Subject: New spray drone for small and steep plots

Hello,

We supply spraying contractors and growers' co-operatives whose plots are too small, too wet or too steep for a tractor. We want a battery-electric multirotor spray drone with a spray boom and a 16 litre tank (16 kg of liquid). We expect to sell about 1,000 a year. It is a mid-priced product: cost matters, but not ahead of reliability.

With a full tank and battery it may weigh 45 kg at most. It must hover at that load for 8 minutes and land with a fifth of the charge left. We need at least 3 litres a minute, from outlets spread over 1.4 m or more. When the pump is switched off, the spray must stop without a trailing dribble. The pilot needs a view ahead and straight down.

Ready to fly, it has to stand on our 2.6 m square trailer deck. For the road it must pack by hand, without tools, into 1.9 x 1.4 x 0.7 m. Our chargers are for 12-cell, 44.4 V lithium packs. The crew changes the battery without tools and refills from the side with a flexible hose, 40 mm across its end.

It lands on stubble and clods, so only the landing gear may come within 60 mm of the ground. Expect hard landings with a full tank while drifting. If one rotor stops, it should come down level, not tumble. Arms do get broken: ours must be exchangeable with hand tools, without soldering or gluing.

It works in dust, sun and its own chemical mist, and is hosed down every evening.

Please send us your proposal.

Regards,
Product manager, field equipment

The designer's answer:

**What the flight and the landing ask**

I budget 21 kg for the machine with battery and empty tank, 37 kg at take-off. My sum of the pieces comes nearer 24 kg, so I size for 40 kg, or 392 N. The frame must carry 150 N upward at any one motor. For a hard landing I take 2 g down and 1 g along the ground: 785 N and 392 N.

**Decisions**

1. **Six rotors.** With four, one stopped rotor tips the machine over. Eight need two more arms, drives and folding joints. With six, the rotor opposite the failed one is throttled back and the other four carry 98 N each. They can lift 135 N, so the machine can come down level, though it loses its heading.

2. **710 mm propellers on an 820 mm radius.** Neighbouring rotors are also 820 mm apart, which leaves 110 mm between tips. The span is 1,640 + 710 = 2,350 mm.

3. **Direct drive.** Hover takes 65 N and 2.5 N m per rotor at 2,900 rpm; the motor is rated at 2.9 N m. Full thrust takes 5.3 N m at 4,200 rpm, against a 5.7 N m peak. Six rotors then lift 810 N, twice the weight. At 100 rpm per volt a charged 50.4 V pack gives 5,040 rpm unloaded, enough for hover without a gearbox. At 360 A an estimated 0.02 ohm leaves 43.2 V, or 4,320 rpm before the windings' own loss, so full thrust on all six at once is not shown; it must be worked out with the windings' resistance. Two 6000 bearings carry each shaft, and the lower one takes the thrust.

4. **Arms that fold sideways.** Folding down fails: on four of the six arms the motor base would reach 523 + 47.5 = 570 mm from the pin, which is only 520 mm above the floor. In one plane, each arm can turn at least 108 degrees before it meets its neighbour's hinge or the nose. I park them at 105.

5. **A threaded sleeve locks each fold.** At the pin the arm's moment is 150 N x 0.523 m = 78 N m. A 4 degree cone in the sleeve draws tongue, tube and knuckle together, so the 6 mm pin does not carry that moment alone. Six turns by hand free it. The arm is a 38 x 35 mm carbon tube; where it leaves the knuckle it sees 150 x 459 / 1,510 = 46 MPa.

6. **A root that unplugs.** The hinge root has a 60.3 x 57.1 mm spigot that slides into an aluminium box section with 0.1 mm all round. Four screws outside the shell hold it. Bonding it would be stiffer, but a broken arm would then mean a new socket, whose lower screws lie inside the sealed shell.

7. **Two thin plates, not one thick one.** The sockets lie between two 1.52 mm aluminium plates. At the socket's bolts the moment is 150 N x 0.644 m = 97 N m. Over the 62 mm between the plates that is 1.6 kN in each, shared by four screws. A ring of six riveted channel webs carries the shear.

8. **The battery lies in a well of the tank's roof.** Lengthwise behind the tail, its centre would be at least 338 mm back: 5.8 kg x 9.81 x 0.338 = 19 N m for the rear rotors to hold all the time. In the well it is 41 mm behind the centre. It slides in from the rear under a hood, and one ball lock pin holds it.

9. **A fixed boom below the nose.** Nozzles on the arms would need hoses through every fold. The boom is 1,698 mm over its end plugs and fits the load space without folding. Nine nozzles stand 205 mm apart, each for about 0.4 l/min at 3 bar.

10. **Clean shut-off.** Each nozzle has a valve that opens at 0.7 bar. Air trapped in the boom would keep pushing liquid out, so the two end nozzles draw through risers from above the bore and blow it out.

11. **A camera on a tilting ball.** It turns from level to 90 degrees down. The 28 g lens module, about 30 mm ahead of the axis, needs 0.008 N m, and the barrel round it a little more; the motor gives 0.04.

**How the pieces are made at 1,000 a year**

- Tank: rotationally moulded HDPE, 3 mm wall. Blow moulding needs a dearer mould for only 1,000 tanks. The well has 2 degrees of draft. Screws go into blind bosses, spin-welded in after the tank has shrunk.
- Canopy, lower shell and camera housing: moulded ASA, for sun.
- Hinges, sleeves, clamps, leg sockets and blades: moulded PA6-GF30. Spigots, threads and pin bores are machined afterwards, because moulding alone does not hold their fits. A blade pulls an estimated 1.8 kN at top speed: 1,800 / (16 x 6) = 19 MPa beside its bush.
- Motor mounts: die-cast A380, 6,000 of each half.
- Plates, webs, tray and pump bracket: laser-cut aluminium, bent where needed, with no form tools.
- Legs, skids, stays and boom: tube of 22.2 mm outside diameter, with a 2 mm wall for the legs and 1.2 mm for the rest.
- Shafts, carriers, rotor caps, nozzle collars and tips: turned.
- Bought: motor windings and magnets, controllers, bearings, carbon tubes, battery, main fuse, pump, flow meter, valves, camera module, avionics and packing strap.

**Leads and hoses**

- Two 25 mm2 leads run from the pack to a distribution board with six keyed plugs. Hover draws about 115 A, or 19 A per arm; each plug is rated at 30 A.
- A 400 A fuse sits in the positive lead right behind the battery plug, because a short could set the leads on fire. Full thrust draws up to 6 x 60 = 360 A, so it does not blow the fuse in flight. A short draws an estimated 50.4 V / 0.02 ohm = 2,500 A, which does.
- Each arm's leads run inside its tube, with 55 mm of slack for the fold.
- The board's four low-voltage headers have 2, 3, 4 and 6 pins, so leads are not swapped.
- A 12 mm hose feeds the pump from the sump; an 8 mm hose feeds the boom through a flow meter.

**Order of assembly and service**

1. Rivet the webs to the lower plate; add sockets, upper plate and posts.
2. Screw on the lower shell and leg sockets; seal the shell round the arm sockets.
3. Fit camera, board and avionics.
4. Build and cable each arm on the bench, push it home, fit four screws and plug it in. Close the canopy.
5. Add legs, the tank with pump and tray, skids and boom.
6. Slide in the battery. Check rotor directions before the blades go on.

To change an arm: seven canopy screws, the arm's plugs, four root screws.

**Check against the brief**

- 16 litres: met by design, with about a tenth of air above; to be confirmed by filling.
- 45 kg: met at an estimated 37 to 40 kg; to be weighed.
- 8 minutes: 0.8 x 22 Ah x 60 / 115 A = 9.2 minutes; met on paper, to be flown.
- 3 l/min: 9 x 0.4 = 3.6 l/min from a 5 l/min pump; to be tested.
- 1.4 m spread: met, 1,640 mm.
- No dribble: to be tested.
- View ahead and down: met, but looking straight down, the boom crosses the picture about 15 degrees behind its centre.
- 2.6 m deck: met, 2,350 mm.
- Packed size: met, about 1.70 x 1.20 x 0.60 m. Only friction holds the folded arms; there is no catch. Each machine therefore comes with a 25 mm webbing strap, 4.2 m long. It goes round the six motor mounts, which takes about 3.8 m, and closes by hand with a cam buckle. It keeps the arms from swinging out on the road or against someone's hands. In flight it stays on the trailer, where no rotor can catch it, so the model does not show it.
- 44.4 V chargers: met.
- Battery without tools: met, one pin and one plug.
- Refilling: met on paper, to be tried with your hose. The neck is 86 mm wide, but it lies under a side arm with about 68 mm above its cap, so nobody can pour from a can. With the cap off, the neck's front lip is 31 mm ahead of the arm's edge and 80 mm below it. A straight hose end leaned 20 degrees forward thus has 31 x cos 20 + 80 x sin 20 = 56 mm to pass, and needs 40.
- 60 mm clearance: met, 77 mm under the suction elbow and 80 mm under the nozzles.
- Hard landing: not shown yet. I estimate 165 MPa in the lower plate at the rear legs, against a yield of 240, but have no sum for the 77 N m that an unbraced leg passes on. Plate, leg sockets and their screws must be worked out for it before release, then confirmed by drop tests. In a sideways drift a leg tube sees up to 77,000 N mm / 590 mm3 = 131 MPa below its socket if the tank does not brace it, against the 170 MPa guaranteed for 6063-T6. This is why the legs have a 2 mm wall: 1.2 mm would save about 0.3 kg, but see 77,000 / 395 = 195 MPa.
- One rotor stopped: to be tested. It needs more than the motors' rated torque, so it is for landing only.
- Arm exchange: met, no solder or glue. With the tank on, four of the canopy screws need a driver less than 160 mm long, and the lower root screws over the filler cap a hex key that fits into 65 mm.
- Washing, dust, sun and chemicals: to be tested. The bay has a gasket, sealant and a vent membrane; the motors are open and drained.
- Mid-priced: not costed; parts and moulds must be priced before release.

Two weak spots remain. The battery plug is the only hard isolator; whether your crews need a switch as well is still to be asked. The thin frame also gives an estimated 7 mm at a motor under 150 N, which the flight tuning must allow for.

design.py (build123d, millimetres) builds the pieces and their assembly, and ends with product, the parts list, where each made piece names the folder of its shop programs. Its other words: bodies: what moves as one, the first standing still; joins: how the copies of a body hold; joints: a tree, each at 0 in the pose drawn; stops: copies that meet at the end of a range; cables: drawn only; order: each copy with the way it comes from, and how far; show: about six seconds of the product at work; yearly: how many are made in a year; spec: the ratings, loads, sizes and flows of such a product; drives: what moves each axis; tools: tool points with their payload; balances: it walks, flies, swims or balances. Part 1 of 4:

FILE: design.py
"""Six-rotor crop sprayer of 16 litres with folding arms and a nine-nozzle boom. The nose points to -y."""

import functools
import math

from build123d import *


INCH = 25.4
DRAFT = 1.0
TAP_DRILL = {3: 2.5, 4: 3.3, 5: 4.2, 8: 7.0, 12: 10.5, 16: 14.5}
CLEAR = {3: 3.4, 4: 4.5, 5: 5.5}
CLINCH_HOLE, RIVET_D, RIVET_HOLE = 5.4, 3.2, 3.3  # self-clinching nut M4, blind rivet 3.2
HEADED_HOLE, HEADED_SHANK, HEADED_FLANGE = 5.6, 2.4, (8, 1.6)  # headed press-in insert M4; its screw draws the head against the far side of the wall

# Layout
ARM_Z = 520
ROTOR_RADIUS = 820
ARM_ANGLES = [0, 60, 120, 180, 240, 300]
ROOT_RADIUS, FRONT_ROOT_RADIUS = 205, 265
ROOTS = [ROOT_RADIUS] * 4 + [FRONT_ROOT_RADIUS] * 2
PROPELLER_ANGLES = [84, -19, 14, 71, -29, 55]
# Each arm folds until it lies against the hinge before it, the last against the nose; six arms in one plane allow no more
FOLDS, PARKED = [108.8, 118.6, 118.6, 118.6, 126.4, 115], 105

# Arm socket and fold joint: x runs out along the arm from its root
SOCKET_W, SOCKET_H, SOCKET_WALL, SOCKET_CORNER = 2.5 * INCH, 2.375 * INCH, 1.5, 6
SOCKET_FROM, SOCKET_TO = -45, 35
FRAME_BOLT_X, ROOT_SCREW_X, BOLT_Y = (-38, -20), 27, 20
HINGE_W, HINGE_H, HINGE_WALL, TUNNEL_WALL = 60.3, 57.1, 4.2, 3.2  # the milled spigot slides into the broached socket with 0.1 all round
SOCKET_STOCK, SPIGOT_STOCK = 0.3, 0.4  # a side, for these two sizing cuts
HINGE_FROM, HINGE_THROAT, HINGE_FACE, TONGUE_END = -10, 82, 110, 129
FORK_HALF, CORE_DRAFT = 23.3, 0.5
PIN_X, PIN_Y, PIN_Z, PIN_LUG_R, PIN_LUG_Z, GUSSET_FROM = 92, -37, 30, 9, 29.5, 64
PIN_D, PIN_BORE, PIN_L = 6, 6.03, 70  # shoulder screw ISO 7379: both lugs and the barrel bear on its ground shoulder
PIN_WASHER_D, PIN_WASHER, NUT_WASHER = 14, 1.2, 1
# The lock nut is run home on the shoulder's end with 2 N m. Five nested pairs of disc springs in series fill what is left of the shoulder and draw the fork onto
# the barrel with 1.1 kN; the stack is 0.6 from flat and 0.9 from slack
DISC_T, DISC_PAIRS = 0.7, 5
DISC_PITCH = (PIN_L - 2 * (PIN_Z + PIN_WASHER)) / DISC_PAIRS
DISC_CONE = DISC_PITCH - 2 * DISC_T  # 0.3 when free
ROOT_COLLAR, HINGE_RIB_X = 3, 62  # the collar is the shoulder on the socket's end
SPLIT_Y = 5  # tongue and knuckle share the sleeve's bore on either side of this line
ARM_D, ARM_BORE = 38, 35
KNUCKLE_FROM, KNUCKLE_TO, KNUCKLE_BORE, ARM_SEAT, KNUCKLE_WEB = 88, 156, 38.2, 91, 4.8
DOWEL_X, DOWEL_D, DOWEL_BORE, DOWEL_L = 120, 4, 3.97, 6  # clocks the tube in the knuckle and ends flush with its bore
BARREL_R, BARREL_HALF = 7.2, 23.8
LOCK_D, LOCK_PITCH, LOCK_TURNS, LOCK_THREAD = 46, 3, 6, 130
WEDGE_R, WEDGE_ANGLE = 23.1, 4  # the cone on which the sleeve draws tongue, tube and knuckle together; its radius at the tongue's end
SLEEVE_D, SLEEVE_FROM, SLEEVE_TO, SLEEVE_RIBS = 52, 112.5, 168, 8  # seated on the cone, it has 2.5 of travel and 4.5 of thread in hand
SLEEVE_THREAD, SLEEVE_RELIEF, SLEEVE_LIP, SLEEVE_GROOVE = 134.5, 153.5, 159.5, 162.5
BUNG_T, BUNG_SQUEEZE = 6, 1.2  # foam in the socket, shut in between the root's end and the frame bolts' nuts
BUNG_LEADS = [(7, 0, 5), (-7, 0, 5), (0, -8, 3)]

# Motor mount: origin on the rotor's axis, at the height of the arm
POT_R, POT_UP, POT_DOWN, CAST_WALL, DECK_T, CAST_DRAFT = 47.5, 18, 14, 1.6, 3, 2
NECK_W, NECK_H, GATE_W = 34, 14, 18
CLAMP_FROM, CLAMP_TO, ARM_END, CLAMP_GAP = -185, -80, -84, 0.15  # each half stands this far off the split; the flanges meet when the tube is gripped
CLAMP_SCREWS = [(x, y) for x in (-175, -137) for y in (-24.5, 24.5)]
CLAMP_BOSS_H, CLAMP_FLANGE, CLAMP_RIB_Y = 11.5, 30, 13.5
INDEX_X, INDEX_Z = -177, 24.5  # a screw in each half enters the cross-drilled tube and sets the rotor upright
POT_SCREWS = [(25, -26), (25, 26)]
CARRIER_PCD = 43
PHASE_SLOT, PHASE_SLOT_AT, PHASE_SLOT_CORNER, DRAIN_AT = (26, 13), (0, -34.5), 4, (34, 0)  # the slot passes the motor's plug
PHASE_D, PHASE_LEADS = 4.5, [(6, 2.3), (0, 0), (-6, -2.3)]  # silicone leads of 12 AWG, and their places in the slot
GROMMET_WALL, GROMMET_FLANGE, GROMMET_BEAD, GROMMET_SKIN = 1.3, 1.5, 0.5, 2
ESC_SIZE, ESC_X = (58, 36, 14), -10
ESC_TOP = CAST_WALL - POT_DOWN + ESC_SIZE[2]
PHASE_PLUG, PHASE_PLUG_AT = (26, 22, 10), (6, 14.5)

# Motor and propeller: heights above the arm's axis
BELL_D, STATOR_D, STATOR_BORE, STATOR_SLOTS = 88, 80, 34, 36
STATOR_Z, STATOR_H = 25, 20
CAN_FROM, CAN_TO, CAN_BORE = 20.5, 48.5, 85
BEARING_BORE, BEARING_D, BEARING_W, BEARING_SPLIT = 10, 26, 8, 15.1  # 6000
BEARING_Z, BEARING_SEAT, JOURNAL, SHAFT_WAIST = (15, 38), 26.02, 10.005, 9.8  # G7, k5
PRELOAD_GAP = 1  # the lower outer ring is bonded and takes the thrust; the upper slides on a wave spring of this height
CARRIER_TOP, CARRIER_BORE, CARRIER_FLANGE = BEARING_Z[1] + BEARING_W, 23, 52
CIRCLIP_Z, CIRCLIP_GROOVE = 14, 9.6  # DIN 471 10 x 1
SHAFT_FROM, SHAFT_TO, SHAFT_COLLAR = 12.5, 65, 14
SHAFT_TAPPED, SHAFT_DRILLED = 12, 15
SHAFT_RELIEF = (BEARING_Z[0] + BEARING_W + 0.5, BEARING_Z[1] - 0.5)
CAP_WEB, CAP_TOP, CAP_HUB_R, CAP_STEP = 57, 62, 23, 0.8
VENTS, VENT_PCD, VENT_D = 12, 75, 4
HOLDER_TOP, HOLDER_SEAT, PIVOT = 68, 67, 25
HOLDER_BLOCK = (19.7, 30)
HOLDER_SCREWS = [(x, y) for x in (-5, 5) for y in (-10, 10)]
TOP_PLATE_T, TOP_PLATE_W, WASHER_T = 3.04, 26, 0.5
BLADE_ROOT_R, BLADE_ROOT_T = 15, 6  # 1.8 kN of pull at top speed is 19 MPa beside the bush
BUSH_BORE, BUSH_D, POST_D = 12, 14, 11.95
# The plate is clamped on posts and stop block. A wave spring sunk round each post presses the root up with 70 N, for 0.1 N m of friction
PIVOT_PLAY, PIVOT_SPRING_D, PIVOT_SPRING_T, PIVOT_SPRING_H, PIVOT_SHIM = 0.15, 18, 0.3, 1, 0.5
BLADE_SEAT = HOLDER_TOP + PIVOT_PLAY
SPRING_FLOOR, SPRING_GROOVE = BLADE_SEAT - PIVOT_SHIM - PIVOT_SPRING_H, PIVOT_SPRING_D + 0.4
BLADE_Z = BLADE_SEAT + WASHER_T + BLADE_ROOT_T / 2
POST_TOP = BLADE_SEAT + 2 * WASHER_T + BLADE_ROOT_T
# Along the blade from its pivot: leading edge, trailing edge, pitch angle, thickness
# A propeller lifts 65 N at 2,900 rpm and 2.5 N m, which is hover with a full tank, and 135 N at 4,200 rpm and 5.3 N m on a charged pack
BLADE_ROWS = [(16, 14.4, -14.4, 0, 5.8), (26, 14, -16, 4, 5.8), (38, 14, -23, 13, 5.4), (52, 16, -37, 20, 4.8),
              (68, 17, -45, 22, 4.4), (88, 17, -45, 21.5, 4.2), (114, 17, -43, 20, 4.0), (146, 16.5, -39.5, 17.8, 3.7),
              (182, 16, -35.5, 15.8, 3.4), (220, 15, -31, 14.2, 3.1), (256, 14, -27, 13, 2.8), (286, 13, -23, 12.2, 2.5),
              (310, 11.5, -19.5, 11.7, 2.3), (322, 10, -17, 11.5, 2.2), (330, 6, -15, 11.5, 2.0)]
BLADE_EDGE, BLADE_HEEL, BLADE_SWING = 0.9, 14.6, 88

# Body
PLATE_T, SKIN = 1.52, 2.5
RIM_Z = ARM_Z + SOCKET_H / 2
BAY_Z = ARM_Z - SOCKET_H / 2
FLOOR_GAP = 2.5  # room for screw and rivet heads under the lower plate
FLOOR_Z = BAY_Z - PLATE_T - FLOOR_GAP - SKIN
NOTCH_GAP = 0.8  # sealant between shell and arm socket
BELT_Z, CHIN_Z, CHIN_Y = 529, 512, -280
RIM = [(44, -358), (166, -196), (205, -52), (205, 48), (143, 155), (42, 213)]  # right half, nose to tail
RIM_CORNER = 11
NOSE_PANEL, CHEEK, PANEL_DEPTH = (36, 545), [(-340, 529), (-335, 542), (-305, 545), (-305, 529)], 0.6
GASKET_T, GASKET_SET, GASKET_W = 2, 1.3, 4  # self-adhesive, it stays on the canopy's rim
CANOPY_Z = RIM_Z + GASKET_SET
CANOPY_DECK, GROOVE_FLOOR, PANEL_TOP, ROOF_BLEND = 47, 41, 50, 50
CREASE, CREASE_DEPTH = [(38, -352), (41, -352), (56, -296)], 0.6
FLANK = [(-190, 20), (-128, 3), (-58, 3), (-56, 40), (-192, 40)]  # sunk into the skirt between front and side arm
# Facets of the right half, each through three points; heights above the canopy's rim
FACETS = [((44, -358, 9), (166, -196, 21), (98, -195, 47)), ((166, -196, 21), (205, -52, 19), (146, -100, 39)),
          ((104, -180, 47), (104, 20, 47), (146, -80, 39)), ((205, -52, 19), (205, 48, 14), (150, 0, 38)),
          ((205, 48, 14), (143, 155, 12), (110, 40, 45))]
RIDGE_FACETS = [((44, -358, 9), (-44, -358, 9), (0, -286, 47)), ((100, 40, 47), (-100, 40, 47), (0, 213, 12))]
GROOVE = [(39, -266), (85, -190), (85, 120)]
PANEL = [(34, -252), (76, -184), (76, 110)]
ANTENNA_Y, ANTENNA_TOP = 150, 41
CANOPY_SCREWS = [*((s * x, y) for x, y in ((66, -298), (173, -104), (173, 64)) for s in (-1, 1)), (0, 197)]

# Centre frame: two plates and a closed ring of channel webs across the sockets' inner ends
PLATE = [(8, -258), (113, -245), (150, -200), (163, -163), (163, -62), (194, -34), (194, 34), (163, 48), (163, 95), (140, 137), (127, 152), (68, 186), (53, 161), (6, 186)]
PLATE_OPENING = [(55, -178), (125, -138), (125, 60), (35, 112)]
FLOOR_WINDOWS = [[(45, -165), (80, -165), (124, -110), (124, -45), (66, -45), (45, -70)], [(66, -25), (124, -25), (124, 62), (66, 92)]]
WEB_T, WEB_FLANGE, WEB_SETBACK, WEB_RIVET, WEB_HOLE = 0.91, 13, 8.5, 7, INCH
BUSHING_BORE, BUSHING_HEAD, BUSHING_L = 22.2, (28.6, 1.6), 5  # snap bushing for a 1 inch hole
WEB_LAP, LAP_RIVETS, WEB_NOTCH = (19, 40), [(11, -10), (11, 10)], 4.5
WEB_SHIFT = (FRONT_ROOT_RADIUS - ROOT_RADIUS) / math.sqrt(3)  # of a side or front arm from the middle of its web
WEB_SIDES = (-1, 0, 0, 1, 1, -1)
CORNER_WEB = dict(length=2 * (ROOT_RADIUS + SOCKET_FROM) / math.sqrt(3), rivets=(-76, -45, 0, 45, 76), holes=(-WEB_SHIFT, 0, WEB_SHIFT))
SIDE_WEB = dict(length=CORNER_WEB["length"] + 2 * WEB_SHIFT, rivets=(-110, -66, -22, 22, 66, 110), holes=(-80, -WEB_SHIFT, WEB_SHIFT, 80))

# What passes the floor of the sealed bay
GLAND_X, GLAND_THREAD = 19.5, 20
OUTLETS, OUTLET_THREAD = [(95, 55), (95, 25)], 10  # M8 sockets of pump and flow meter
WHIPS, WHIP_THREAD, WHIP_L = [(-54, 178), (54, 178)], INCH / 4, 50
LAMP_AT, LAMP_D = (0, 125), 12
BREATHER_AT, BREATHER_D = (-95, 40), 5
NOSE_CABLE_AT, NOSE_CABLE_D = (0, -292), 10
NOSE_LEADS = [(2.2, 0, 2.5), (-2.2, 1.5, 2), (-2.2, -1.5, 1.5)]  # tilt motor (four cores), camera (two), video (coaxial)

# Electronics
BOARD_AT, BOARD_SIZE, BOARD_T, BOARD_CORNER, STANDOFF_H = (0, 30), 120, 2.4, 6, 12
BOARD_HOLES = [(x, y) for x in (-54, 54) for y in (-54, 54)]
PLUG_RADIUS, PLUG_PITCH, PLUG_H = 40, 7.2, 26
BATTERY_PADS, LEAD_HOLE, PLUG_HOLE = [(GLAND_X, 0), (-GLAND_X, 0)], 7.5, 4.5
BOARD_HEADERS = {"pump": (52, 22), "avionics": (53, -20), "backup": (-53, -6), "radio": (-53, -17), "camera": (-53, -28)}
PAD_T = 3
CONTROLLER_AT, CONTROLLER_SIZE = (0, -72), (74, 46, 18)
SOCKET_GRID, BACKUP_SOCKET_X = (11, 30), -27.5
RECEIVER_AT, RECEIVER_SIZE = (0, -130), (46, 36, 13)
SATELLITE_SIZE = (40, 36, 12)
COMPASS_AT, COMPASS_SIZE = (0, -328), (30, 24, 9)  # in the nose, 350 from the battery's leads

# Camera: origin on the tilt axis
CAMERA_AT = (0, -343, 454)
BALL_R, BALL_FLAT, BALL_WALL, BALL_GAP = 35, 31, 2.2, 0.3
LENS_R, LENS_Y = 16, -47
CAMERA_LAMP = (21, -4)
CAMERA_SCREW_Z = 25
POD_R, POD_FROM, POD_TO, POD_BORE = 19, 33, 62, 32
YOKE_BLOCK = (116, 41, 61)  # width, front and back
YOKE_SCREW_X = 38
TRUNNION_D, TRUNNION_BORE = 8, 5
TRUNNION_NECK, TRUNNION_GROOVE = 7, (2.5, 5)  # the shells close in this groove
TILT_MOTOR_D, TILT_MOTOR_L, TILT_SCREW_Z = 28, 18, 9.5

# Landing gear
TUBE_D, TUBE_WALL, LEG_WALL = 7 / 8 * INCH, 1.2, 2  # the legs take a hard landing in a sideways drift
TUBE_R = TUBE_D / 2
GEAR_Y, LEG_Y, LEG_X = -20, 135, 118
LEG_BEND_Z, KNEE_Z, LEG_SPREAD, SHIN_SPREAD, LEG_BEND_R = 433, 285, 38, 9, 50
FOOT_D, FOOT_L, FOOT_END, FOOT_COLLAR = 36, 72, 6, (15, 4)
SKID_Z, SKID_L = FOOT_D / 2, 668
KNEE_X = LEG_X + (LEG_BEND_Z - KNEE_Z) * math.tan(math.radians(LEG_SPREAD))
LEG_SOCKET_H, LEG_SCREW_R, LEG_BOLT_Z, LEG_SEAT = 32, 19, 22, 16.8
LEG_BOSS_R, LEG_BOSS_H = 4.6, 11  # the bosses reach up through the shell and bear on the lower plate
# A post over each front socket takes its moment up to the upper plate; the rear sockets stand against a web
LEG_POST_R, LEG_POST_TIP, LEG_POST_WALL, LEG_POST_ROOF, LEG_LUG_R, LEG_LUG_H = 13.6, 9, 2.5, 2.8, 4.1, 11
TEE_R, TEE_RUN, TEE_BRANCH, TEE_SCREW, TEE_BOSS = 14.6, 26, 44, 18, (6, 11)
TUBE_GAP = 0.3  # each half of a tube clamp stands this far off the split
TANK_CLAMP_Z, TANK_CLAMP_H, TANK_CLAMP_SCREW = 350, 16.3, 19
PINCH_AT, PINCH_BOSS = (10, 17.4), (4, 10)  # the screws that hold a clamp on its leg without the tank

# Tank: y counts from the middle of the landing gear
TANK_WALL, TANK_TOP, TANK_BELT, TANK_SUMP = 3, 385, 268, 142
TANK_X, TANK_Y, TANK_BAY_X, TOWER_R = 222, 160, 133, 63
# Each insert is moulded into a blind boss, which is spin-welded into a hole drilled after the tank has shrunk; the tank's mould has no pegs
INSERT_D, INSERT_L, INSERT_THREAD, INSERT_NOSE, INSERT_GROOVE = 9, 12, 10, 1, (7.4, 5, 7)
TANK_BOSS_HOLE, TANK_BOSS_D, TANK_BOSS_T = 14, 18, 2.5
TANK_SHOULDER = LEG_Y - TANK_CLAMP_H - TANK_BOSS_T
SUMP = (46, 40)
ROLL_R, ROLL_OUT = 11, 3  # the rolled bead under the filler cap
TANK_EDGE, RECESS_DEPTH, BEAD_Z, BEAD_R, BEAD_H = 14, 7, (310, 328), 9, 1.5
RIB_X, RIB_Z, RIB_L, RIB_H = 70, 320, 66, 3  # beside the recess
# The battery's well in the roof, open to the rear; it leaves 16 litres and a tenth of air, and parts the surface against slosh
WELL_HALF, WELL_FROM, WELL_FLOOR, WELL_CORNER, WELL_FOOT, WELL_RIM = 80, -75, 306, 12, 5, 9
WELL_DRAFT = 2  # sides and floor open to the rear from the sizes above
TRAY_FROM, BRACKET_Y = WELL_FROM + TANK_BOSS_T, TANK_Y + TANK_BOSS_T
VENT_X = 124
FILLER = dict(thread=96, bore=86, flange=106, height=20, ribs=12)
PORT = dict(thread=52, bore=42, flange=60, height=20, ribs=8)
NECK_PITCH, NECK_FLANGE_T, NECK_PILOT, NECK_DRAFT, NECK_LIP = 3, 5, 2, 0.25, 3
CAP_GASKET_T, CAP_GASKET_SET, CAP_WALL, CAP_RUNOUT = 2, 1.6, 3, 4.5
BATTERY_SIZE, BATTERY_PAD, BATTERY_PAD_T, BATTERY_PAD_SET = (140, 250, 82), (128, 34), 8, 7
BATTERY_HANDLE, HANDLE_BAR, HANDLE_Z = (122, 44), 12, 46  # width and reach; it stands above the plug
# The pack slides in on the tray's floor until its nose is under the hood and on the pad; a pin behind it, just over the handle's arms, locks it
BATTERY_Y = TRAY_FROM + PLATE_T + BATTERY_PAD_SET + BATTERY_SIZE[1] / 2
LATCH_D, LATCH_BORE, LATCH_GRIP, LATCH_TIP = 6, 6.1, 145, 7
LATCH_AT = (BATTERY_Y + (BATTERY_SIZE[1] + LATCH_D) / 2, PLATE_T + HANDLE_Z + HANDLE_BAR + LATCH_D / 2 + 0.5)
TRAY_W, TRAY_TO, TRAY_H, TRAY_R, EAR_R = LATCH_GRIP - 0.5, LATCH_AT[0] + 9, 20, 3.5, 9
TRAY_END_W, TRAY_FRONT_H, TRAY_SCREW_X, TRAY_SCREW_Z, SHELF_STUD_Y = 130, 44, 40, 27, 176
HOOD_W, HOOD_REACH, HOOD_Z = 50, 32, PLATE_T + BATTERY_SIZE[2] + 1
TRAY_WINDOW, TRAY_WINDOW_Y = (104, 92), (-4, 106)
MAIN_PLUG, PLUG_SEAT = (42, 22), 30
FUSE_D, FUSE_L, FUSE_FROM = 27, 76, 36  # it starts at the battery plug's rear end
BRACKET_W, BRACKET_T, BRACKET_SHELF, BRACKET_BEND, BRACKET_SLOPE, BRACKET_R = 100, 1.9, 23, 258, 100, 3
BRACKET_ANGLE, BRACKET_WINDOW, BRACKET_SCREW_Z = 44, 32, 281
PUMP_FEET = [(x, y) for x in (-24, 24) for y in (-32, 32)]
PUMP_ALONG, PUMP_AXIS = 55, 27

# Boom: nozzle heights count from its axis
BOOM_Z, BOOM_REACH, BOOM_WALL = 190, 130, 1.2
NOZZLE_PITCH, NOZZLE_HOLE, INLET_X = 205, 6.5, -100
BOOM_END = 4 * NOZZLE_PITCH - 11
SADDLE_R, SADDLE_W, SADDLE_SCREW, SADDLE_SEAL, SEAL_R = 14.4, 20, 18.5, 1.2, 7
STEM_D, STEM_END, STEM_DEPTH, STEM_THREAD, RING_T = 18, -42, 27.2, 12, 1.5
COLLAR_TOP, COLLAR_RING, COLLAR_BASE, COLLAR_END = STEM_END - RING_T, -51, -59, -69
CONE_THREAD, CONE_TOP, CONE_SEAT, CONE_END, TIP_END = 16, -59.5, -72, -98, -110
COLLAR_R, COLLAR_WAIST, COLLAR_FLATS, COLLAR_BORE, TIP_R, TIP_NOSE = 15.5, 12, 21, 6, 5.2, 2.8
# Hollow-cone tip: two tangential slots spin the liquid; 0.4 litres a minute at 3 bar, in a cone of about 55 degrees
TIP_THREAD, TIP_TOP, TIP_BORE, TIP_SEAT = 8, CONE_END + 17.6, 5, CONE_END - 4.5
SWIRL_D, SWIRL_SLOT, ORIFICE, CORE_D, CORE_BODY = 2.5, 1, 1, 4.2, 4
HOUSING_R, HOUSING_HALF, HOUSING_SCREW_R, HOUSING_LOBE, HOUSING_BORE = 22, 14, 23.5, 4.8, 37
BOSS_SCREW_X, BOSS_SCREW_L = -27, 6.5  # three screws centre the boom in its epoxy
THIN_GASKET_T, END_GASKET_SET, END_COVER_T, END_BOSS_H = 1, 0.8, 3.5, 11
CONE_FOOT = CONE_END + END_GASKET_SET  # a flat seal lies between cone and tip
RISER_TOP, RISER_L = 14, 60  # the end nozzles draw from above the boom's bore, so that its air is blown out and the spray stops with the pump

UP = (Align.CENTER, Align.CENTER, Align.MIN)
DOWN = (Align.CENTER, Align.CENTER, Align.MAX)
CUT = Mode.SUBTRACT


def tan(degrees):
    return math.tan(math.radians(degrees))


def polar(radius, degrees):
    return radius * math.cos(math.radians(degrees)), radius * math.sin(math.radians(degrees))


def both_sides(half):
    """A symmetric outline from its right half."""
    return [*half, *((-x, y) for x, y in reversed(half) if x)]


def anticlockwise(points):
    area = sum(a[0] * b[1] - a[1] * b[0] for a, b in zip(points, [*points[1:], points[0]]))
    return list(points if area > 0 else points[::-1])


def inset(points, by):
    """The outline with every side moved inward."""
    points = [Vector(*p) for p in anticlockwise(points)]
    normals = [Vector(0, 0, 1).cross((b - a).normalized()) for a, b in zip(points, [*points[1:], points[0]])]
    moved = [p + (m + n) * (by / (1 + m.dot(n))) for p, m, n in zip(points, [normals[-1], *normals], normals)]
    return [(p.X, p.Y) for p in moved]


def shape(points, plane=Plane.XY, corner=0):
    """A sketch through the points, with rounded corners."""
    with BuildSketch(plane) as sketch:
        Polygon(*anticlockwise(points), align=None)
        if corner:
            fillet(sketch.vertices(), corner)
    return sketch.sketch


def panel(x0, x1, y0, y1, plane=Plane.XY, corner=0):
    return shape([(x0, y0), (x1, y0), (x1, y1), (x0, y1)], plane, corner)


def disc(radius, at=(0, 0), plane=Plane.XY):
    with BuildSketch(plane) as sketch:
        with Locations(at):
            Circle(radius)
    return sketch.sketch


def level(z):
    return Plane.XY.offset(z)


def half_section(points):
    """Radius and height, to revolve about z."""
    return shape(points, Plane.XZ)


def facet(a, b, c, inward=0):
    """The plane through three points, facing up."""
    normal = (Vector(b) - Vector(a)).cross(Vector(c) - Vector(a)).normalized()
    normal *= math.copysign(1, normal.Z)
    return Plane(Vector(a) - normal * inward, z_dir=normal)


def tapped(thread, length, drilled):
    """A tapped hole down from z = 0, with its drill's point."""
    core = TAP_DRILL[thread] / 2
    with BuildPart() as hole:
        revolve(half_section([(0, 0), (thread / 2, 0), (thread / 2, -length), (core, -length), (core, -drilled), (0, -drilled - core / tan(59))]))
    return hole.part


def pilot(d, at, plane, depth):
    """A moulded hole for a tapping screw, d across at half its depth."""
    with BuildPart() as hole:
        extrude(disc(d / 2 + abs(depth) / 2 * tan(0.55), at, plane), depth, taper=0.55)
    return hole.part


# ---------------------------------------------------------------- body

def rim_sketch(by, z):
    return shape(inset(both_sides(RIM), by), level(z), RIM_CORNER - by)


@functools.cache
def canopy_hull(wall):
    """The skirt under a roof of flat facets with blended ridges."""
    mirrored = [[(-x, y, z) for x, y, z in points] for points in FACETS]
    with BuildPart() as roof:
        extrude(panel(-260, 260, -420, 280, level(-160)), 160 + CANOPY_DECK - ROOF_BLEND)
        for points in (*FACETS, *mirrored, *RIDGE_FACETS):
            split(bisect_by=facet(*points, ROOF_BLEND), keep=Keep.BOTTOM)
        offset(amount=ROOF_BLEND - wall)
    with BuildPart() as hull:
        extrude(rim_sketch(wall, -bool(wall)), 70, taper=4)
        add(roof.part, mode=Mode.INTERSECT)
    return hull.part


@functools.cache
def canopy_body(wall):
    """The canopy as a solid, drawn in by wall."""
    with BuildPart() as crown:
        extrude(shape(inset(both_sides(PANEL), wall / 2), level(GROOVE_FLOOR - wall), 9), PANEL_TOP - GROOVE_FLOOR, taper=30)
        fillet(crown.faces().sort_by(Axis.Z)[-1].edges(), 4 - wall)
        split(bisect_by=facet(*RIDGE_FACETS[1], wall), keep=Keep.BOTTOM)
    with BuildPart() as body:
        add(canopy_hull(wall))
        groove = inset(both_sides(GROOVE), -wall / 4)
        loft([shape(groove, level(GROOVE_FLOOR - wall), 6), shape(inset(groove, -20), level(GROOVE_FLOOR - wall + 9), 10)], mode=CUT)
        add(crown.part)
        # antenna block with its raised pad
        extrude(panel(-30 + wall, 30 - wall, ANTENNA_Y - 26 + wall, ANTENNA_Y + 26 - wall, level(12), 10 - wall), ANTENNA_TOP - 15 - wall, taper=12)
        extrude(panel(-13 + wall, 13 - wall, ANTENNA_Y - 16 + wall, ANTENNA_Y + 16 - wall, level(ANTENNA_TOP - 4 - wall), 6 - wall), 4, taper=20)
        # shoulder pads over the rear arms
        for angle in ARM_ANGLES[1:3]:
            pad = inset([(132, -16), (199, -34), (199, 34), (132, 16)], wall)
            extrude(shape(pad, level(5).rotated((0, 0, angle)), 8 - wall), 22 - wall, taper=12)
    return body.part


def make_canopy():
    with BuildPart() as bosses:
        for at in CANOPY_SCREWS:
            extrude(disc(4.8, at, level(-GASKET_SET)), 50, taper=-0.5)
        add(canopy_body(SKIN / 2), mode=Mode.INTERSECT)
        with Locations(*[(x, y, -GASKET_SET) for x, y in CANOPY_SCREWS]):
            Cylinder(4.8, 1, align=UP)
    with BuildPart() as cores:
        for at in CANOPY_SCREWS:
            extrude(disc(2.4, at), 50, taper=0.55)
        add(canopy_body(SKIN), mode=Mode.INTERSECT)
    with BuildPart() as creases:
        for side in (-1, 1):
            extrude(shape([(side * x, y) for x, y in CREASE], level(5)), 50)
        add(canopy_hull(CREASE_DEPTH), mode=CUT)
    with BuildPart() as flanks:
        extrude(shape(FLANK, Plane.YZ), 220, both=True)
        extrude(rim_sketch(CREASE_DEPTH, 0), 70, taper=4, mode=CUT)
    with BuildPart() as canopy:
        add(canopy_body(0))
        add(creases.part, mode=CUT)
        add(flanks.part, mode=CUT)
        add(canopy_body(SKIN), mode=CUT)
        add(bosses.part)
        with Locations(*[(x, y, -GASKET_SET) for x, y in CANOPY_SCREWS]):
            Cylinder(2.5, 7, align=UP, mode=CUT)  # heat-set inserts M4
        add(cores.part, mode=CUT)
    return canopy.part


@functools.cache
def shell_body(wall):
    """The lower shell as a solid, drawn in by wall."""
    with BuildPart() as body:
        extrude(rim_sketch(wall, RIM_Z + bool(wall)), BELT_Z + wall - RIM_Z - bool(wall), taper=2)
        extrude(rim_sketch(wall + 2.6, BELT_Z + wall), FLOOR_Z - BELT_Z, taper=3)
        fillet(body.faces().sort_by(Axis.Z)[0].edges(), 5 - wall)
        chin = [(-400, CHIN_Z + wall), (CHIN_Y + wall * 0.8, CHIN_Z + wall), (CHIN_Y + 8 + wall, FLOOR_Z - 5), (-400, FLOOR_Z - 5)]
        extrude(shape(chin, Plane.YZ), 200, both=True, mode=CUT)
    return body.part


def arm_plane(k, x=0):
    """Square to arm k, x out from its root."""
    way = polar(1, ARM_ANGLES[k])
    return Plane((way[0] * (ROOTS[k] + x), way[1] * (ROOTS[k] + x), ARM_Z), x_dir=(-way[1], way[0], 0), z_dir=(*way, 0))


def screw_well(at, grow=0):
    """The way of a canopy screw, up through the shell."""
    with BuildPart() as well:
        extrude(disc(4.6 + grow, at, level(RIM_Z - SKIN)), -70, taper=-DRAFT)
    return well.part


def arm_notch(k):
    half, low = SOCKET_W / 2 + NOTCH_GAP, -SOCKET_H / 2 - NOTCH_GAP
    with BuildPart() as notch:
        extrude(shape([(-half, low), (half, low), (half + 0.7, 40), (-half - 0.7, 40)], arm_plane(k, -20)), 60)
    return notch.part


def make_notch_seal(k):
    """The bead of sealant between the shell and socket k."""
    with BuildPart() as seal:
        add(arm_notch(k))
        add(shell_body(0), mode=Mode.INTERSECT)
        add(shell_body(SKIN), mode=CUT)
        extrude(panel(-SOCKET_W / 2, SOCKET_W / 2, -SOCKET_H / 2, SOCKET_H / 2, arm_plane(k, -20), SOCKET_CORNER), 60, mode=CUT)
    return seal.part


def make_nose_seal():
    with BuildPart() as seal:
        extrude(disc(NOSE_CABLE_D / 2), SKIN)
        extrude(disc(NOSE_CABLE_D / 2 + 2, plane=level(SKIN)), 2, taper=30)
        for y, z, d in NOSE_LEADS:
            extrude(disc(d / 2, (y, z)), SKIN + 2, mode=CUT)
    return seal.part


def glands():
    return [(BOARD_AT[0] + x, BOARD_AT[1] + y) for x, y in BATTERY_PADS]


def make_lower_shell():
    with BuildPart() as wells:
        for at in CANOPY_SCREWS:
            extrude(disc(6.8, at, level(RIM_Z)), -70, taper=-DRAFT)
        add(shell_body(SKIN / 2), mode=Mode.INTERSECT)
    with BuildPart() as panels:  # sunk into the nose and both cheeks
        extrude(panel(-NOSE_PANEL[0], NOSE_PANEL[0], BELT_Z, NOSE_PANEL[1], Plane.XZ.offset(345)), 20)
        extrude(shape(CHEEK, Plane.YZ), 120, both=True)
        extrude(rim_sketch(PANEL_DEPTH, RIM_Z), BELT_Z - RIM_Z - 1, taper=2, mode=CUT)
    with BuildPart() as shell:
        add(shell_body(0))
        add(panels.part, mode=CUT)
        add(shell_body(SKIN), mode=CUT)
        add(wells.part)
        for at in CANOPY_SCREWS:
            add(screw_well(at), mode=CUT)
        for k in range(6):
            add(arm_notch(k), mode=CUT)
        with Locations(*[(x, y, RIM_Z) for x, y in CANOPY_SCREWS]):
            Cylinder(CLEAR[4] / 2, 10, mode=CUT)
        for at in leg_screws():
            extrude(disc(LEG_BOSS_R + 2.1, at, level(FLOOR_Z + SKIN)), FLOOR_GAP, taper=DRAFT)  # rests for the lower plate
            extrude(disc(LEG_BOSS_R + 0.25, at, level(FLOOR_Z)), SKIN + FLOOR_GAP, taper=DRAFT, mode=CUT)
        with Locations(level(FLOOR_Z - 1)):
            for spots, d in ((glands(), GLAND_THREAD), (OUTLETS, OUTLET_THREAD), (WHIPS, WHIP_THREAD), ([LAMP_AT], LAMP_D), ([BREATHER_AT], BREATHER_D)):
                with Locations(*spots):
                    Cylinder(d / 2 + 0.1, SKIN + 2, align=UP, mode=CUT)
        with Locations((*NOSE_CABLE_AT, CHIN_Z)):
            Cylinder(NOSE_CABLE_D / 2, 10, mode=CUT)
            with Locations((-YOKE_SCREW_X, 0), (YOKE_SCREW_X, 0)):
                Cylinder(CLEAR[4] / 2, 10, mode=CUT)
    return shell.part


def make_canopy_gasket():
    with BuildPart() as gasket:
        extrude(rim_sketch(0, 0), GASKET_T)
        extrude(rim_sketch(GASKET_W, 0), GASKET_T, mode=CUT)
    return gasket.part


def socket_bolts():
    return [(x, y) for x in FRAME_BOLT_X for y in (-BOLT_Y, BOLT_Y)]


def frame_bolts():
    return [tuple((Rot(0, 0, a) * Pos(root + x, y)).position)[:2] for a, root in zip(ARM_ANGLES, ROOTS) for x, y in socket_bolts()]


LEGS = [(sx, sy) for sy in (-1, 1) for sx in (1, -1)]
FRONT_LEGS, REAR_LEGS = LEGS[:2], LEGS[2:]


def leg_socket_turn(sx, sy):
    return 180 if sx == sy else 0


def leg_screws(legs=LEGS):
    return [(sx * LEG_X + dx, GEAR_Y + sy * LEG_Y + dy) for sx, sy in legs for dx, dy in (polar(LEG_SCREW_R, a + leg_socket_turn(sx, sy)) for a in (0, 120, 240))]


def leg_posts():
    return [(sx * LEG_X, GEAR_Y + sy * LEG_Y) for sx, sy in FRONT_LEGS]


def web_size(k):
    return CORNER_WEB if k % 3 else SIDE_WEB


def web_place(k):
    """The outer face of the web behind socket k: x along it, y up, z inward."""
    return Rot(0, 0, ARM_ANGLES[k]) * Plane((ROOTS[k] + SOCKET_FROM, WEB_SHIFT * WEB_SIDES[k], ARM_Z), x_dir=(0, -1, 0), z_dir=(-1, 0, 0)).location


def flange_rivets():
    return [tuple((web_place(k) * Pos(x, 0, WEB_RIVET)).position)[:2] for k in range(6) for x in web_size(k)["rivets"]]


def web_notches(size):
    """Where the clinch nuts of a rear leg stand in the lower flange: along the web, and inward."""
    nuts = [(web_place(k).inverse() * Pos(x, y, ARM_Z)).position for k in (1, 2) for x, y in leg_screws()]
    return [(nut.X, nut.Z) for nut in nuts if size is CORNER_WEB and 0 < nut.Z < WEB_FLANGE]


def lap_plane(size):
    """The outer face of the lap, which lies inside the next web; x counts from the ring's corner."""
    c, s = polar(1, 60)
    return Plane((size["length"] / 2, 0, 0), x_dir=(c, 0, s), z_dir=(-s, 0, c)).offset(WEB_T)


def lap_bend(size):
    """Where the lap's bend begins on the web, and where it ends on the lap."""
    setback = 2 * WEB_T * tan(30)
    return size["length"] / 2 - WEB_T / math.cos(math.radians(30)) - setback, setback - WEB_T * tan(30)


def web_holes(size):
    with BuildSketch() as holes:
        with Locations(*[(x, 0) for x in size["holes"]]):
            Circle(WEB_HOLE / 2)
        with Locations(*[(x - size["length"] / 2, y) for x, y in LAP_RIVETS]):
            Circle(RIVET_HOLE / 2)
    return holes.sketch


def make_web(size):
    half, high, lap = size["length"] / 2, SOCKET_H / 2, WEB_LAP[1] / 2
    start, end = lap_bend(size)
    with BuildPart() as web:
        with BuildSketch(Plane.YZ):
            add(panel(-high, high, 0, 2 * WEB_FLANGE, corner=2 * WEB_T))
            add(panel(WEB_T - high, high - WEB_T, WEB_T, 2 * WEB_FLANGE, corner=WEB_T), mode=CUT)
            add(panel(-SOCKET_H, SOCKET_H, WEB_FLANGE, 3 * WEB_FLANGE), mode=CUT)
        extrude(amount=half - WEB_SETBACK, both=True)
        extrude(panel(1 - half, start, -lap, lap), WEB_T)
        revolve(panel(-lap, lap, 0, WEB_T, Plane.YZ.offset(start)), Axis((start, 0, 2 * WEB_T), (0, -1, 0)), 60)
        extrude(panel(end, WEB_LAP[0], -lap, lap, lap_plane(size)), WEB_T)
        extrude(web_holes(size), WEB_T, mode=CUT)
        with Locations(lap_plane(size)), Locations(*LAP_RIVETS):
            Cylinder(RIVET_HOLE / 2, 3 * WEB_T, mode=CUT)
        with Locations(*[(x, 0, WEB_RIVET) for x in size["rivets"]]):
            Cylinder(RIVET_HOLE / 2, 2 * SOCKET_H, rotation=(90, 0, 0), mode=CUT)
        for x, z in web_notches(size):
            extrude(panel(x - WEB_NOTCH, x + WEB_NOTCH, z - WEB_NOTCH, 2 * WEB_FLANGE, Plane.XZ.offset(high), 3), -WEB_T, mode=CUT)
    return web.part


def plate_sketch():
    """What both centre plates share."""
    with BuildSketch() as plate:
        add(shape(both_sides(PLATE), corner=5))
        with Locations(*frame_bolts()):
            Circle(CLEAR[4] / 2, mode=CUT)
        with Locations(*flange_rivets()):
            Circle(RIVET_HOLE / 2, mode=CUT)
    return plate.sketch


def make_upper_plate():
    with BuildPart() as plate:
        with BuildSketch():
            add(plate_sketch())
            add(shape(both_sides(PLATE_OPENING), corner=15), mode=CUT)
            with Locations(*leg_posts()):
                Circle(CLEAR[4] / 2, mode=CUT)
        extrude(amount=PLATE_T)
    return plate.part


def make_lower_plate():
    with BuildPart() as plate:
        with BuildSketch():
            add(plate_sketch())
            for window in FLOOR_WINDOWS:
                for side in (-1, 1):
                    add(shape([(side * x, y) for x, y in window], corner=10), mode=CUT)
            with Locations(BOARD_AT):
                RectangleRounded(88, 96, 12, mode=CUT)
            with Locations(*leg_screws(FRONT_LEGS)):
                Circle(CLEAR[4] / 2, mode=CUT)
            with Locations(*leg_screws(REAR_LEGS)):
                Circle(CLINCH_HOLE / 2, mode=CUT)
            with Locations(*[(BOARD_AT[0] + x, BOARD_AT[1] + y) for x, y in BOARD_HOLES]):
                Circle(2.1, mode=CUT)  # clinch standoffs M3
            with Locations(LAMP_AT):
                Circle(LAMP_D / 2 + 2, mode=CUT)
        extrude(amount=PLATE_T)
    return plate.part


def make_leg_post():
    """Stands between the plates; the leg socket's three screws go into its lugs."""
    foot, hollow = 3, SOCKET_H - LEG_POST_ROOF
    with BuildPart() as post:
        revolve(half_section([(0, 0), (LEG_POST_R, 0), (LEG_POST_R - foot * tan(DRAFT), foot), (LEG_POST_TIP, SOCKET_H), (0, SOCKET_H)]))
        with BuildSketch():
            with PolarLocations(LEG_SCREW_R / 2, 3):
                SlotCenterToCenter(LEG_SCREW_R, 2 * LEG_LUG_R)
        extrude(amount=LEG_LUG_H, taper=0.6)
        fillet(post.edges(Select.NEW).group_by(Axis.Z)[-1], 1)
        with BuildPart(mode=CUT) as core:
            revolve(half_section([(0, 0), (LEG_POST_R - LEG_POST_WALL, 0), (LEG_POST_TIP - LEG_POST_WALL, hollow), (0, hollow)]))
            fillet(core.edges().filter_by(GeomType.CIRCLE).sort_by(Axis.Z)[-1], 1)
            with BuildSketch():
                with PolarLocations(LEG_POST_R - LEG_POST_WALL, 3):
                    SlotOverall(2 * LEG_LUG_R, 2 * (LEG_LUG_R - LEG_POST_WALL))
            extrude(amount=LEG_LUG_H - LEG_POST_WALL, taper=DRAFT)  # cores the lugs
        Hole(HEADED_HOLE / 2)
        for angle in (0, 120, 240):
            add(pilot(3.4, polar(LEG_SCREW_R, angle), Plane.XY, LEG_LUG_H), mode=CUT)
    return post.part


def plug_places():
    return [(*polar(PLUG_RADIUS, a), a + 90) for a in ARM_ANGLES]


def make_power_board():
    with BuildPart() as board:
        with BuildSketch():
            RectangleRounded(BOARD_SIZE, BOARD_SIZE, BOARD_CORNER)
            with Locations(*BOARD_HOLES):
                Circle(1.6, mode=CUT)
            with Locations(*BATTERY_PADS):
                Circle(LEAD_HOLE / 2, mode=CUT)
            with PolarLocations(PLUG_RADIUS, len(ARM_ANGLES)), GridLocations(0, PLUG_PITCH, 1, 2):
                Circle(PLUG_HOLE / 2, mode=CUT)
            with Locations(BOARD_HEADERS["pump"]), Locations((0, 0), (0, 5)):
                Circle(0.9, mode=CUT)
        extrude(amount=BOARD_T)
    return board.part


def make_damping_pad():
    with BuildPart() as pad:
        extrude(panel(-20, 20, -17, 17, corner=3), PAD_T)
    return pad.part


# ---------------------------------------------------------------- arm

def root_screws():
    """Through the socket's top and bottom, outside the shell."""
    return [(ROOT_SCREW_X, y) for y in (-BOLT_Y, BOLT_Y)]


def socket_bore(grow=0, plane=Plane.XY):
    wall = SOCKET_WALL - grow
    return panel(wall - SOCKET_W / 2, SOCKET_W / 2 - wall, wall - SOCKET_H / 2, SOCKET_H / 2 - wall, plane, SOCKET_CORNER - wall)


def make_arm_socket():
    with BuildPart() as socket:
        with BuildSketch(Plane.YZ.offset(SOCKET_FROM)):
            RectangleRounded(SOCKET_W, SOCKET_H, SOCKET_CORNER)
            add(socket_bore(), mode=CUT)
        extrude(amount=SOCKET_TO - SOCKET_FROM)
        with Locations(*socket_bolts()):
            Hole(CLINCH_HOLE / 2)
        with Locations(*root_screws()):
            Hole(CLEAR[4] / 2)
    return socket.part


def tunnel_wall(x):
    return TUNNEL_WALL - (HINGE_THROAT - x) * tan(CORE_DRAFT)


def hinge_tunnel():
    """The cable way through the hinge root."""
    y, z = HINGE_W / 2 - TUNNEL_WALL, HINGE_H / 2 - TUNNEL_WALL
    with BuildPart() as tunnel:
        extrude(panel(-y, y, -z, z, Plane.YZ.offset(HINGE_THROAT), 2.5), HINGE_FROM - HINGE_THROAT - 5, taper=-CORE_DRAFT)
    return tunnel.part


def make_bung():
    """Closed-cell foam that shuts the socket round the leads. It is slit from its holes to the edge and put on the harness in the open"""
    with BuildPart() as bung:
        extrude(socket_bore(BUNG_SQUEEZE), BUNG_T)
        for y, z, d in BUNG_LEADS:
            extrude(disc(d / 2, (y, z)), BUNG_T, mode=CUT)
    return bung.part


def hinge_mouth():
    """The fork in which the knuckle swings, open to the folding side. The tube comes to rest in its half-round seat."""
    back, h, rise = HINGE_W / 2 - HINGE_WALL, FORK_HALF, tan(CORE_DRAFT)
    with BuildPart() as mouth:
        extrude(panel(HINGE_THROAT, HINGE_FACE - HINGE_WALL, -h, h, Plane.XZ.offset(-back)), 80, taper=-CORE_DRAFT)
        extrude(shape([(SPLIT_Y + 0.4, s * (h + rise * (back - SPLIT_Y - 0.4))) for s in (-1, 1)] + [(back - 80, s * (h + rise * 80)) for s in (1, -1)], Plane.YZ.offset(PIN_X)), HINGE_FACE - PIN_X)
        extrude(panel(back - 80, SPLIT_Y + 0.4, -HINGE_H / 2, HINGE_H / 2, Plane.YZ.offset(HINGE_FACE)), TONGUE_END - HINGE_FACE + 3)
        extrude(disc(ARM_D / 2 + 0.02, plane=Plane.YZ.offset(PIN_X)), TONGUE_END - PIN_X + 3)
        side = h + rise * (back + HINGE_W / 2)
        extrude(panel(GUSSET_FROM, PIN_X, -side, side, Plane.XZ.offset(HINGE_W / 2)), 80 - back - HINGE_W / 2, taper=-CORE_DRAFT)  # between the lugs' gussets
    return mouth.part


def wedge(x):
    """A point of the locking cone."""
    return x, WEDGE_R + (TONGUE_END - x) * tan(WEDGE_ANGLE)


def root_block(start, end, width, height, corner):
    """A length of the root with rounded long edges and draft from the parting."""
    with BuildPart() as block:
        extrude(panel(start, end, -width / 2, width / 2), height / 2, both=True, taper=0.6)
        fillet(block.edges().filter_by(Axis.X).filter_by(lambda e: abs(e.center().Z) > 1), corner)
    return block.part

def make_hinge_root(machined=True):
    corner, lean = SOCKET_CORNER - SOCKET_WALL, HINGE_H / 2 * tan(0.6)
    with BuildSketch() as lug:
        with Locations((PIN_X, PIN_Y)):
            Circle(PIN_LUG_R)
        back, front = [(PIN_X + x, PIN_Y + y) for x, y in (polar(PIN_LUG_R - 0.1, a) for a in (240, 315))]
        add(shape([back, front, (HINGE_FACE - 1, -HINGE_W / 2), (HINGE_FACE - 1, -22), (GUSSET_FROM + 2, -26), (GUSSET_FROM + 2, 0.3 - HINGE_W / 2)]))
    with BuildSketch(Plane.YZ.offset(SOCKET_TO)) as sizing_cut:
        Rectangle(2 * SOCKET_W, 2 * SOCKET_H)
        RectangleRounded(HINGE_W, HINGE_H, corner, mode=CUT)
    with BuildPart() as root:
        add(root_block(HINGE_FROM, SOCKET_TO + 1, HINGE_W + 2 * (SPIGOT_STOCK + lean), HINGE_H + 2 * SPIGOT_STOCK, corner + SPIGOT_STOCK))
        extrude(panel(-HINGE_W / 2 + 0.6, HINGE_W / 2 - 0.6, -HINGE_H / 2 + 0.6, HINGE_H / 2 - 0.6, Plane.YZ.offset(HINGE_FROM), 4), SOCKET_TO - HINGE_FROM + 2, taper=-15, mode=Mode.INTERSECT)  # lead-in
        add(root_block(SOCKET_TO - SPIGOT_STOCK - lean, SOCKET_TO + ROOT_COLLAR, SOCKET_W, SOCKET_H, SOCKET_CORNER))
        add(root_block(SOCKET_TO, HINGE_FACE, HINGE_W, HINGE_H, corner))
        extrude(lug.sketch, PIN_LUG_Z, both=True, taper=0.6)
        extrude(disc(PIN_WASHER_D / 2 + 0.4, (PIN_X, PIN_Y)), PIN_Z, both=True, taper=0.6)  # the washers' seats
        for side in (1, -1):
            top = level(side * (HINGE_H / 2 - 1))
            extrude(panel(PIN_X - 7, HINGE_FACE - 3, -30, 23, top, 3), side * 1.7, taper=10)  # strap across the fork
        extrude(panel(HINGE_RIB_X - 1.5, HINGE_RIB_X + 1.5, -SOCKET_W / 2, SOCKET_W / 2), HINGE_H / 2 - 5, both=True, taper=0.6)
        top = level(HINGE_H / 2 - 1)
        extrude(panel(41, 45, -25, 25, top, 1.5), 2.2, taper=10)  # cross rib
        extrude(panel(48, 76, -9, 9, top, 3), 4, taper=15)  # raised frame
        extrude(panel(52, 72, -5, 5, level(HINGE_H / 2 + 3), 2), -3, taper=15, mode=CUT)
        revolve(shape([(HINGE_FACE - 2, 0), wedge(HINGE_FACE - 2), wedge(TONGUE_END - 1), (TONGUE_END, WEDGE_R - 1), (TONGUE_END - 0.5, 0)]), Axis.X)
        add(hinge_tunnel(), mode=CUT)
        add(hinge_mouth(), mode=CUT)
        if machined:
            extrude(sizing_cut.sketch, HINGE_FROM - SOCKET_TO, mode=CUT)
            with Locations((PIN_X, PIN_Y)):
                Hole(PIN_BORE / 2)
            with Locations(*root_screws()):
                Hole(HEADED_HOLE / 2)
        else:
            extrude(disc(PIN_D / 2 - 0.5, (PIN_X, PIN_Y)), PIN_Z, both=True, taper=-0.5, mode=CUT)
    return root.part


def knuckle_bore(machined):
    seat = KNUCKLE_BORE / 2
    side = [(ARM_SEAT, seat), (KNUCKLE_TO - 0.5, seat), (KNUCKLE_TO, seat + 0.5)] if machined else [(ARM_SEAT, seat - 0.75), (KNUCKLE_TO, seat - 0.15)]
    with BuildPart() as bore:
        revolve(shape([(KNUCKLE_FROM - 3, 0), (KNUCKLE_FROM - 3, 16), (ARM_SEAT, 16.1), *side, (KNUCKLE_TO, 0)]), Axis.X)
    return bore.part


def dowel_hole():
    with BuildPart() as hole:
        extrude(disc(DOWEL_BORE / 2, (DOWEL_X, 0), Plane.XZ), LOCK_D)
    return hole.part


def tongue_room():
    """The side of the knuckle whose place the hinge root's tongue takes."""
    with BuildPart() as room:
        extrude(panel(KNUCKLE_FROM - 5, TONGUE_END + 0.3, SPLIT_Y, 40), LOCK_D / 2 + 2, both=True, taper=-0.6)
    return room.part


def make_knuckle(machined=True):
    r, web, cone = LOCK_D / 2, KNUCKLE_WEB, HINGE_FACE + 0.7
    with BuildPart() as knuckle:
        revolve(shape([(KNUCKLE_FROM - 1, 0), (KNUCKLE_FROM, r), (cone - 0.4, r), wedge(cone), wedge(TONGUE_END), (LOCK_THREAD, r), (KNUCKLE_TO - 2, r), (KNUCKLE_TO, r - 2), (KNUCKLE_TO, 0)]), Axis.X)
        extrude(disc(BARREL_R, (PIN_X, PIN_Y)), BARREL_HALF, both=True, taper=DRAFT)
        # two webs of the fork's full height run from the pin's barrel round the tube
        extrude(panel(KNUCKLE_FROM + 0.3, KNUCKLE_FROM + 0.3 + web, PIN_Y, 2 * SPLIT_Y), r + 0.2, both=True, taper=0.6)
        x, y = HINGE_FACE - 0.5, -24
        extrude(shape([(PIN_X + 1.5, PIN_Y + 0.5), (PIN_X + 4.6, PIN_Y - 2.4), (x, y), (x, 2 * SPLIT_Y), (x - web, 2 * SPLIT_Y), (x - web, y + 2)]), r + 0.2, both=True, taper=0.6)
        add(tongue_room(), mode=CUT)
        add(knuckle_bore(machined), mode=CUT)
        if machined:
            with Locations((PIN_X, PIN_Y)):
                Hole(PIN_BORE / 2)
            add(dowel_hole(), mode=CUT)
        else:
            extrude(disc(PIN_D / 2 - 0.5, (PIN_X, PIN_Y)), r + 1, both=True, taper=-0.5, mode=CUT)
    return knuckle.part


def sleeve_mouth():
    """The sleeve's bore from its lead-in along the cone to the thread."""
    return [(SLEEVE_FROM, wedge(SLEEVE_FROM)[1] + 0.5), wedge(SLEEVE_FROM + 0.5), wedge(TONGUE_END - 0.5), (SLEEVE_THREAD, wedge(TONGUE_END - 0.5)[1])]


def make_lock_sleeve(machined=True):
    r, lip = SLEEVE_D / 2, ARM_D / 2 + 0.25
    with BuildPart() as sleeve:
        revolve(shape([(SLEEVE_FROM, 0), (SLEEVE_FROM, r + 1.2), (SLEEVE_THREAD, r + 0.25), (SLEEVE_LIP - 0.5, r), (SLEEVE_LIP + 3, lip + 4.1), (SLEEVE_TO - 0.8, lip + 4), (SLEEVE_TO, lip + 3.3), (SLEEVE_TO, 0)]), Axis.X)
        for k in range(SLEEVE_RIBS):
            end = Plane.YZ.offset(SLEEVE_FROM).rotated((360 / SLEEVE_RIBS * k, 0, 0))
            extrude(panel(-2.6, 2.6, r - 5, r + 2.6, end, 1.3), SLEEVE_TO - SLEEVE_FROM - 2, taper=DRAFT)
        relief, core = LOCK_D / 2 + 0.15, LOCK_D / 2 - 0.55 * LOCK_PITCH
        if machined:
            bore = [*sleeve_mouth(), (SLEEVE_THREAD, LOCK_D / 2), (SLEEVE_RELIEF, LOCK_D / 2), (SLEEVE_RELIEF, relief), (SLEEVE_LIP, relief), (SLEEVE_LIP, lip),
                    (SLEEVE_GROOVE, lip), (SLEEVE_GROOVE, ARM_D / 2 + 1.7), (SLEEVE_GROOVE + 2.65, ARM_D / 2 + 1.7), (SLEEVE_GROOVE + 2.65, lip), (SLEEVE_TO, lip)]  # groove for an O-ring 38 x 2
        else:
            bore = [*((x, radius - 0.25) for x, radius in (wedge(SLEEVE_FROM), wedge(TONGUE_END))), (SLEEVE_THREAD - 0.5, WEDGE_R - 0.35), (SLEEVE_THREAD - 0.5, core - 0.1),
                    (SLEEVE_LIP, core - 0.35), (SLEEVE_LIP, lip - 0.15), (SLEEVE_TO, lip - 0.3)]
        revolve(shape([(SLEEVE_FROM, 0), *bore, (SLEEVE_TO, 0)]), Axis.X, mode=CUT)
    return sleeve.part


def make_arm_tube(root):
    with BuildPart() as tube:
        with BuildSketch(Plane.YZ.offset(ARM_SEAT)):
            Circle(ARM_D / 2)
            Circle(ARM_BORE / 2, mode=CUT)
        extrude(amount=ROTOR_RADIUS + ARM_END - root - ARM_SEAT)
        add(dowel_hole(), mode=CUT)
        with Locations((ROTOR_RADIUS + INDEX_X - root, 0)):
            Hole(2.05)  # for the index screws
    return tube.part


def mount_half(pot_h, floor_t):
    """Half of the motor mount above its joint face: tube clamp, neck and round base."""
    r = ARM_D / 2
    with BuildPart() as half:
        revolve(shape([(CLAMP_FROM - 2, 0), (CLAMP_FROM + 0.6, 23), (-170, 23), (-168, 21.4), (-131, 21.4), (-129, 25.5), (CLAMP_TO - 3, 25.5), (CLAMP_TO, 23), (CLAMP_TO + 3, 0)]), Axis.X)
        split(bisect_by=Plane.XY)
        extrude(panel(-181, -131, -CLAMP_FLANGE, CLAMP_FLANGE, corner=5), 3.6, taper=3)  # pinch flanges
        for x, y in CLAMP_SCREWS[1::2]:
            extrude(panel(x - 4.7, x + 4.7, -y - 4.7, y + 4.7, corner=4.6), CLAMP_BOSS_H, taper=CAST_DRAFT)  # bosses, run into the shell as gussets
        extrude(disc(4.6, (INDEX_X, 0), level(r - 2)), INDEX_Z - r + 2, taper=CAST_DRAFT)
        extrude(panel(-126, -86, -4.5, 4.5, level(23.8), 2), 2.8, taper=8)  # spine
        for y in (-CLAMP_RIB_Y, CLAMP_RIB_Y):
            extrude(panel(-126, -86, y - 1.5, y + 1.5, level(20.2), 1), 2.8, taper=8)
        with BuildPart(mode=Mode.PRIVATE) as neck:
            extrude(panel(CLAMP_TO - 3, -40, -NECK_W / 2, NECK_W / 2), NECK_H - 0.5, taper=CAST_DRAFT)
            chamfer(neck.edges().filter_by(Axis.X).group_by(Axis.Z)[-1], 3)
        add(neck.part)
        outer = POT_R - pot_h * tan(CAST_DRAFT)
        revolve(half_section([(0, 0), (POT_R, 0), (outer, pot_h - 1.5), (outer - 1.5, pot_h), (0, pot_h)]))
        revolve(half_section([(0, 0), (POT_R - CAST_WALL, 0), (outer - CAST_WALL, pot_h - floor_t - 1), (outer - CAST_WALL - 1, pot_h - floor_t), (0, pot_h - floor_t)]), mode=CUT)
        extrude(panel(CLAMP_TO - 8, -38, CAST_WALL - NECK_W / 2, NECK_W / 2 - CAST_WALL), NECK_H - 1 - CAST_WALL, taper=10, mode=CUT)
        revolve(shape([(CLAMP_FROM - 3, 0), (CLAMP_FROM - 3, r), (-129, r), (-127, 23.6), (-93, 23.6), (-91, r), (ARM_END, r), (ARM_END + 2, 0)]), Axis.X, mode=CUT)
        extrude(panel(POT_R - 1.6, POT_R, -GATE_W / 2, GATE_W / 2), 2.6)  # gate pad
        for at in POT_SCREWS:
            extrude(disc(4.4, at), pot_h - floor_t + 0.5, taper=-3)
        split(bisect_by=level(CLAMP_GAP))  # the halves bear on the tube and on a bonded shim at each far screw; the base is drained, and controller and plug in it are sealed
    return half.part


def carrier_screws():
    return [polar(CARRIER_PCD / 2, a) for a in (45, 135, 225, 315)]


def slot_sketch(grow, z):
    """The deck's slot for the motor's plug and leads."""
    x, y = (size / 2 + grow for size in PHASE_SLOT)
    return panel(-x, x, -y, y, level(z), PHASE_SLOT_CORNER + grow)


def make_grommet():
    """Goes round the leads once their plug has passed the slot, and is pushed up into it. It is slit from its holes to the edge"""
    foot, top = -DECK_T - GROMMET_FLANGE, 1.2
    with BuildPart() as grommet:
        extrude(slot_sketch(GROMMET_FLANGE, foot), GROMMET_FLANGE)
        extrude(slot_sketch(0, -DECK_T), DECK_T)
        extrude(slot_sketch(GROMMET_BEAD, 0), top, taper=35)
        extrude(slot_sketch(-GROMMET_WALL, foot), top - GROMMET_SKIN - foot, taper=DRAFT, mode=CUT)
        with Locations(*PHASE_LEADS):
            Hole(PHASE_D / 2)
    return grommet.part


def make_motor_mount(drilled=True):
    with BuildPart() as mount:
        add(mount_half(POT_UP, DECK_T))
        with Locations((0, 0, POT_UP)):
            Cylinder(STATOR_BORE / 2 + 0.1, 8, mode=CUT)
            with Locations(*carrier_screws()):
                Cylinder(CLEAR[4] / 2, 8, mode=CUT)
        extrude(Pos(*PHASE_SLOT_AT) * slot_sketch(0, POT_UP), -DECK_T, mode=CUT)
        if drilled:
            with Locations(*CLAMP_SCREWS):
                Hole(CLEAR[4] / 2)
            with Locations((INDEX_X, 0)):
                Hole(2)  # M4
            with Locations(*[Pos(x, y) * Rot(180, 0, 0) for x, y in POT_SCREWS]):
                add(tapped(4, 9, 12), mode=CUT)
    return mount.part


def make_mount_cover(drilled=True):
    with BuildPart() as cover:
        add(mount_half(POT_DOWN, CAST_WALL))
        if drilled:
            with Locations(*CLAMP_SCREWS, (INDEX_X, 0)):
                Hole(2)  # M4
            with Locations(*POT_SCREWS, DRAIN_AT):
                Hole(CLEAR[4] / 2)
    return cover.part
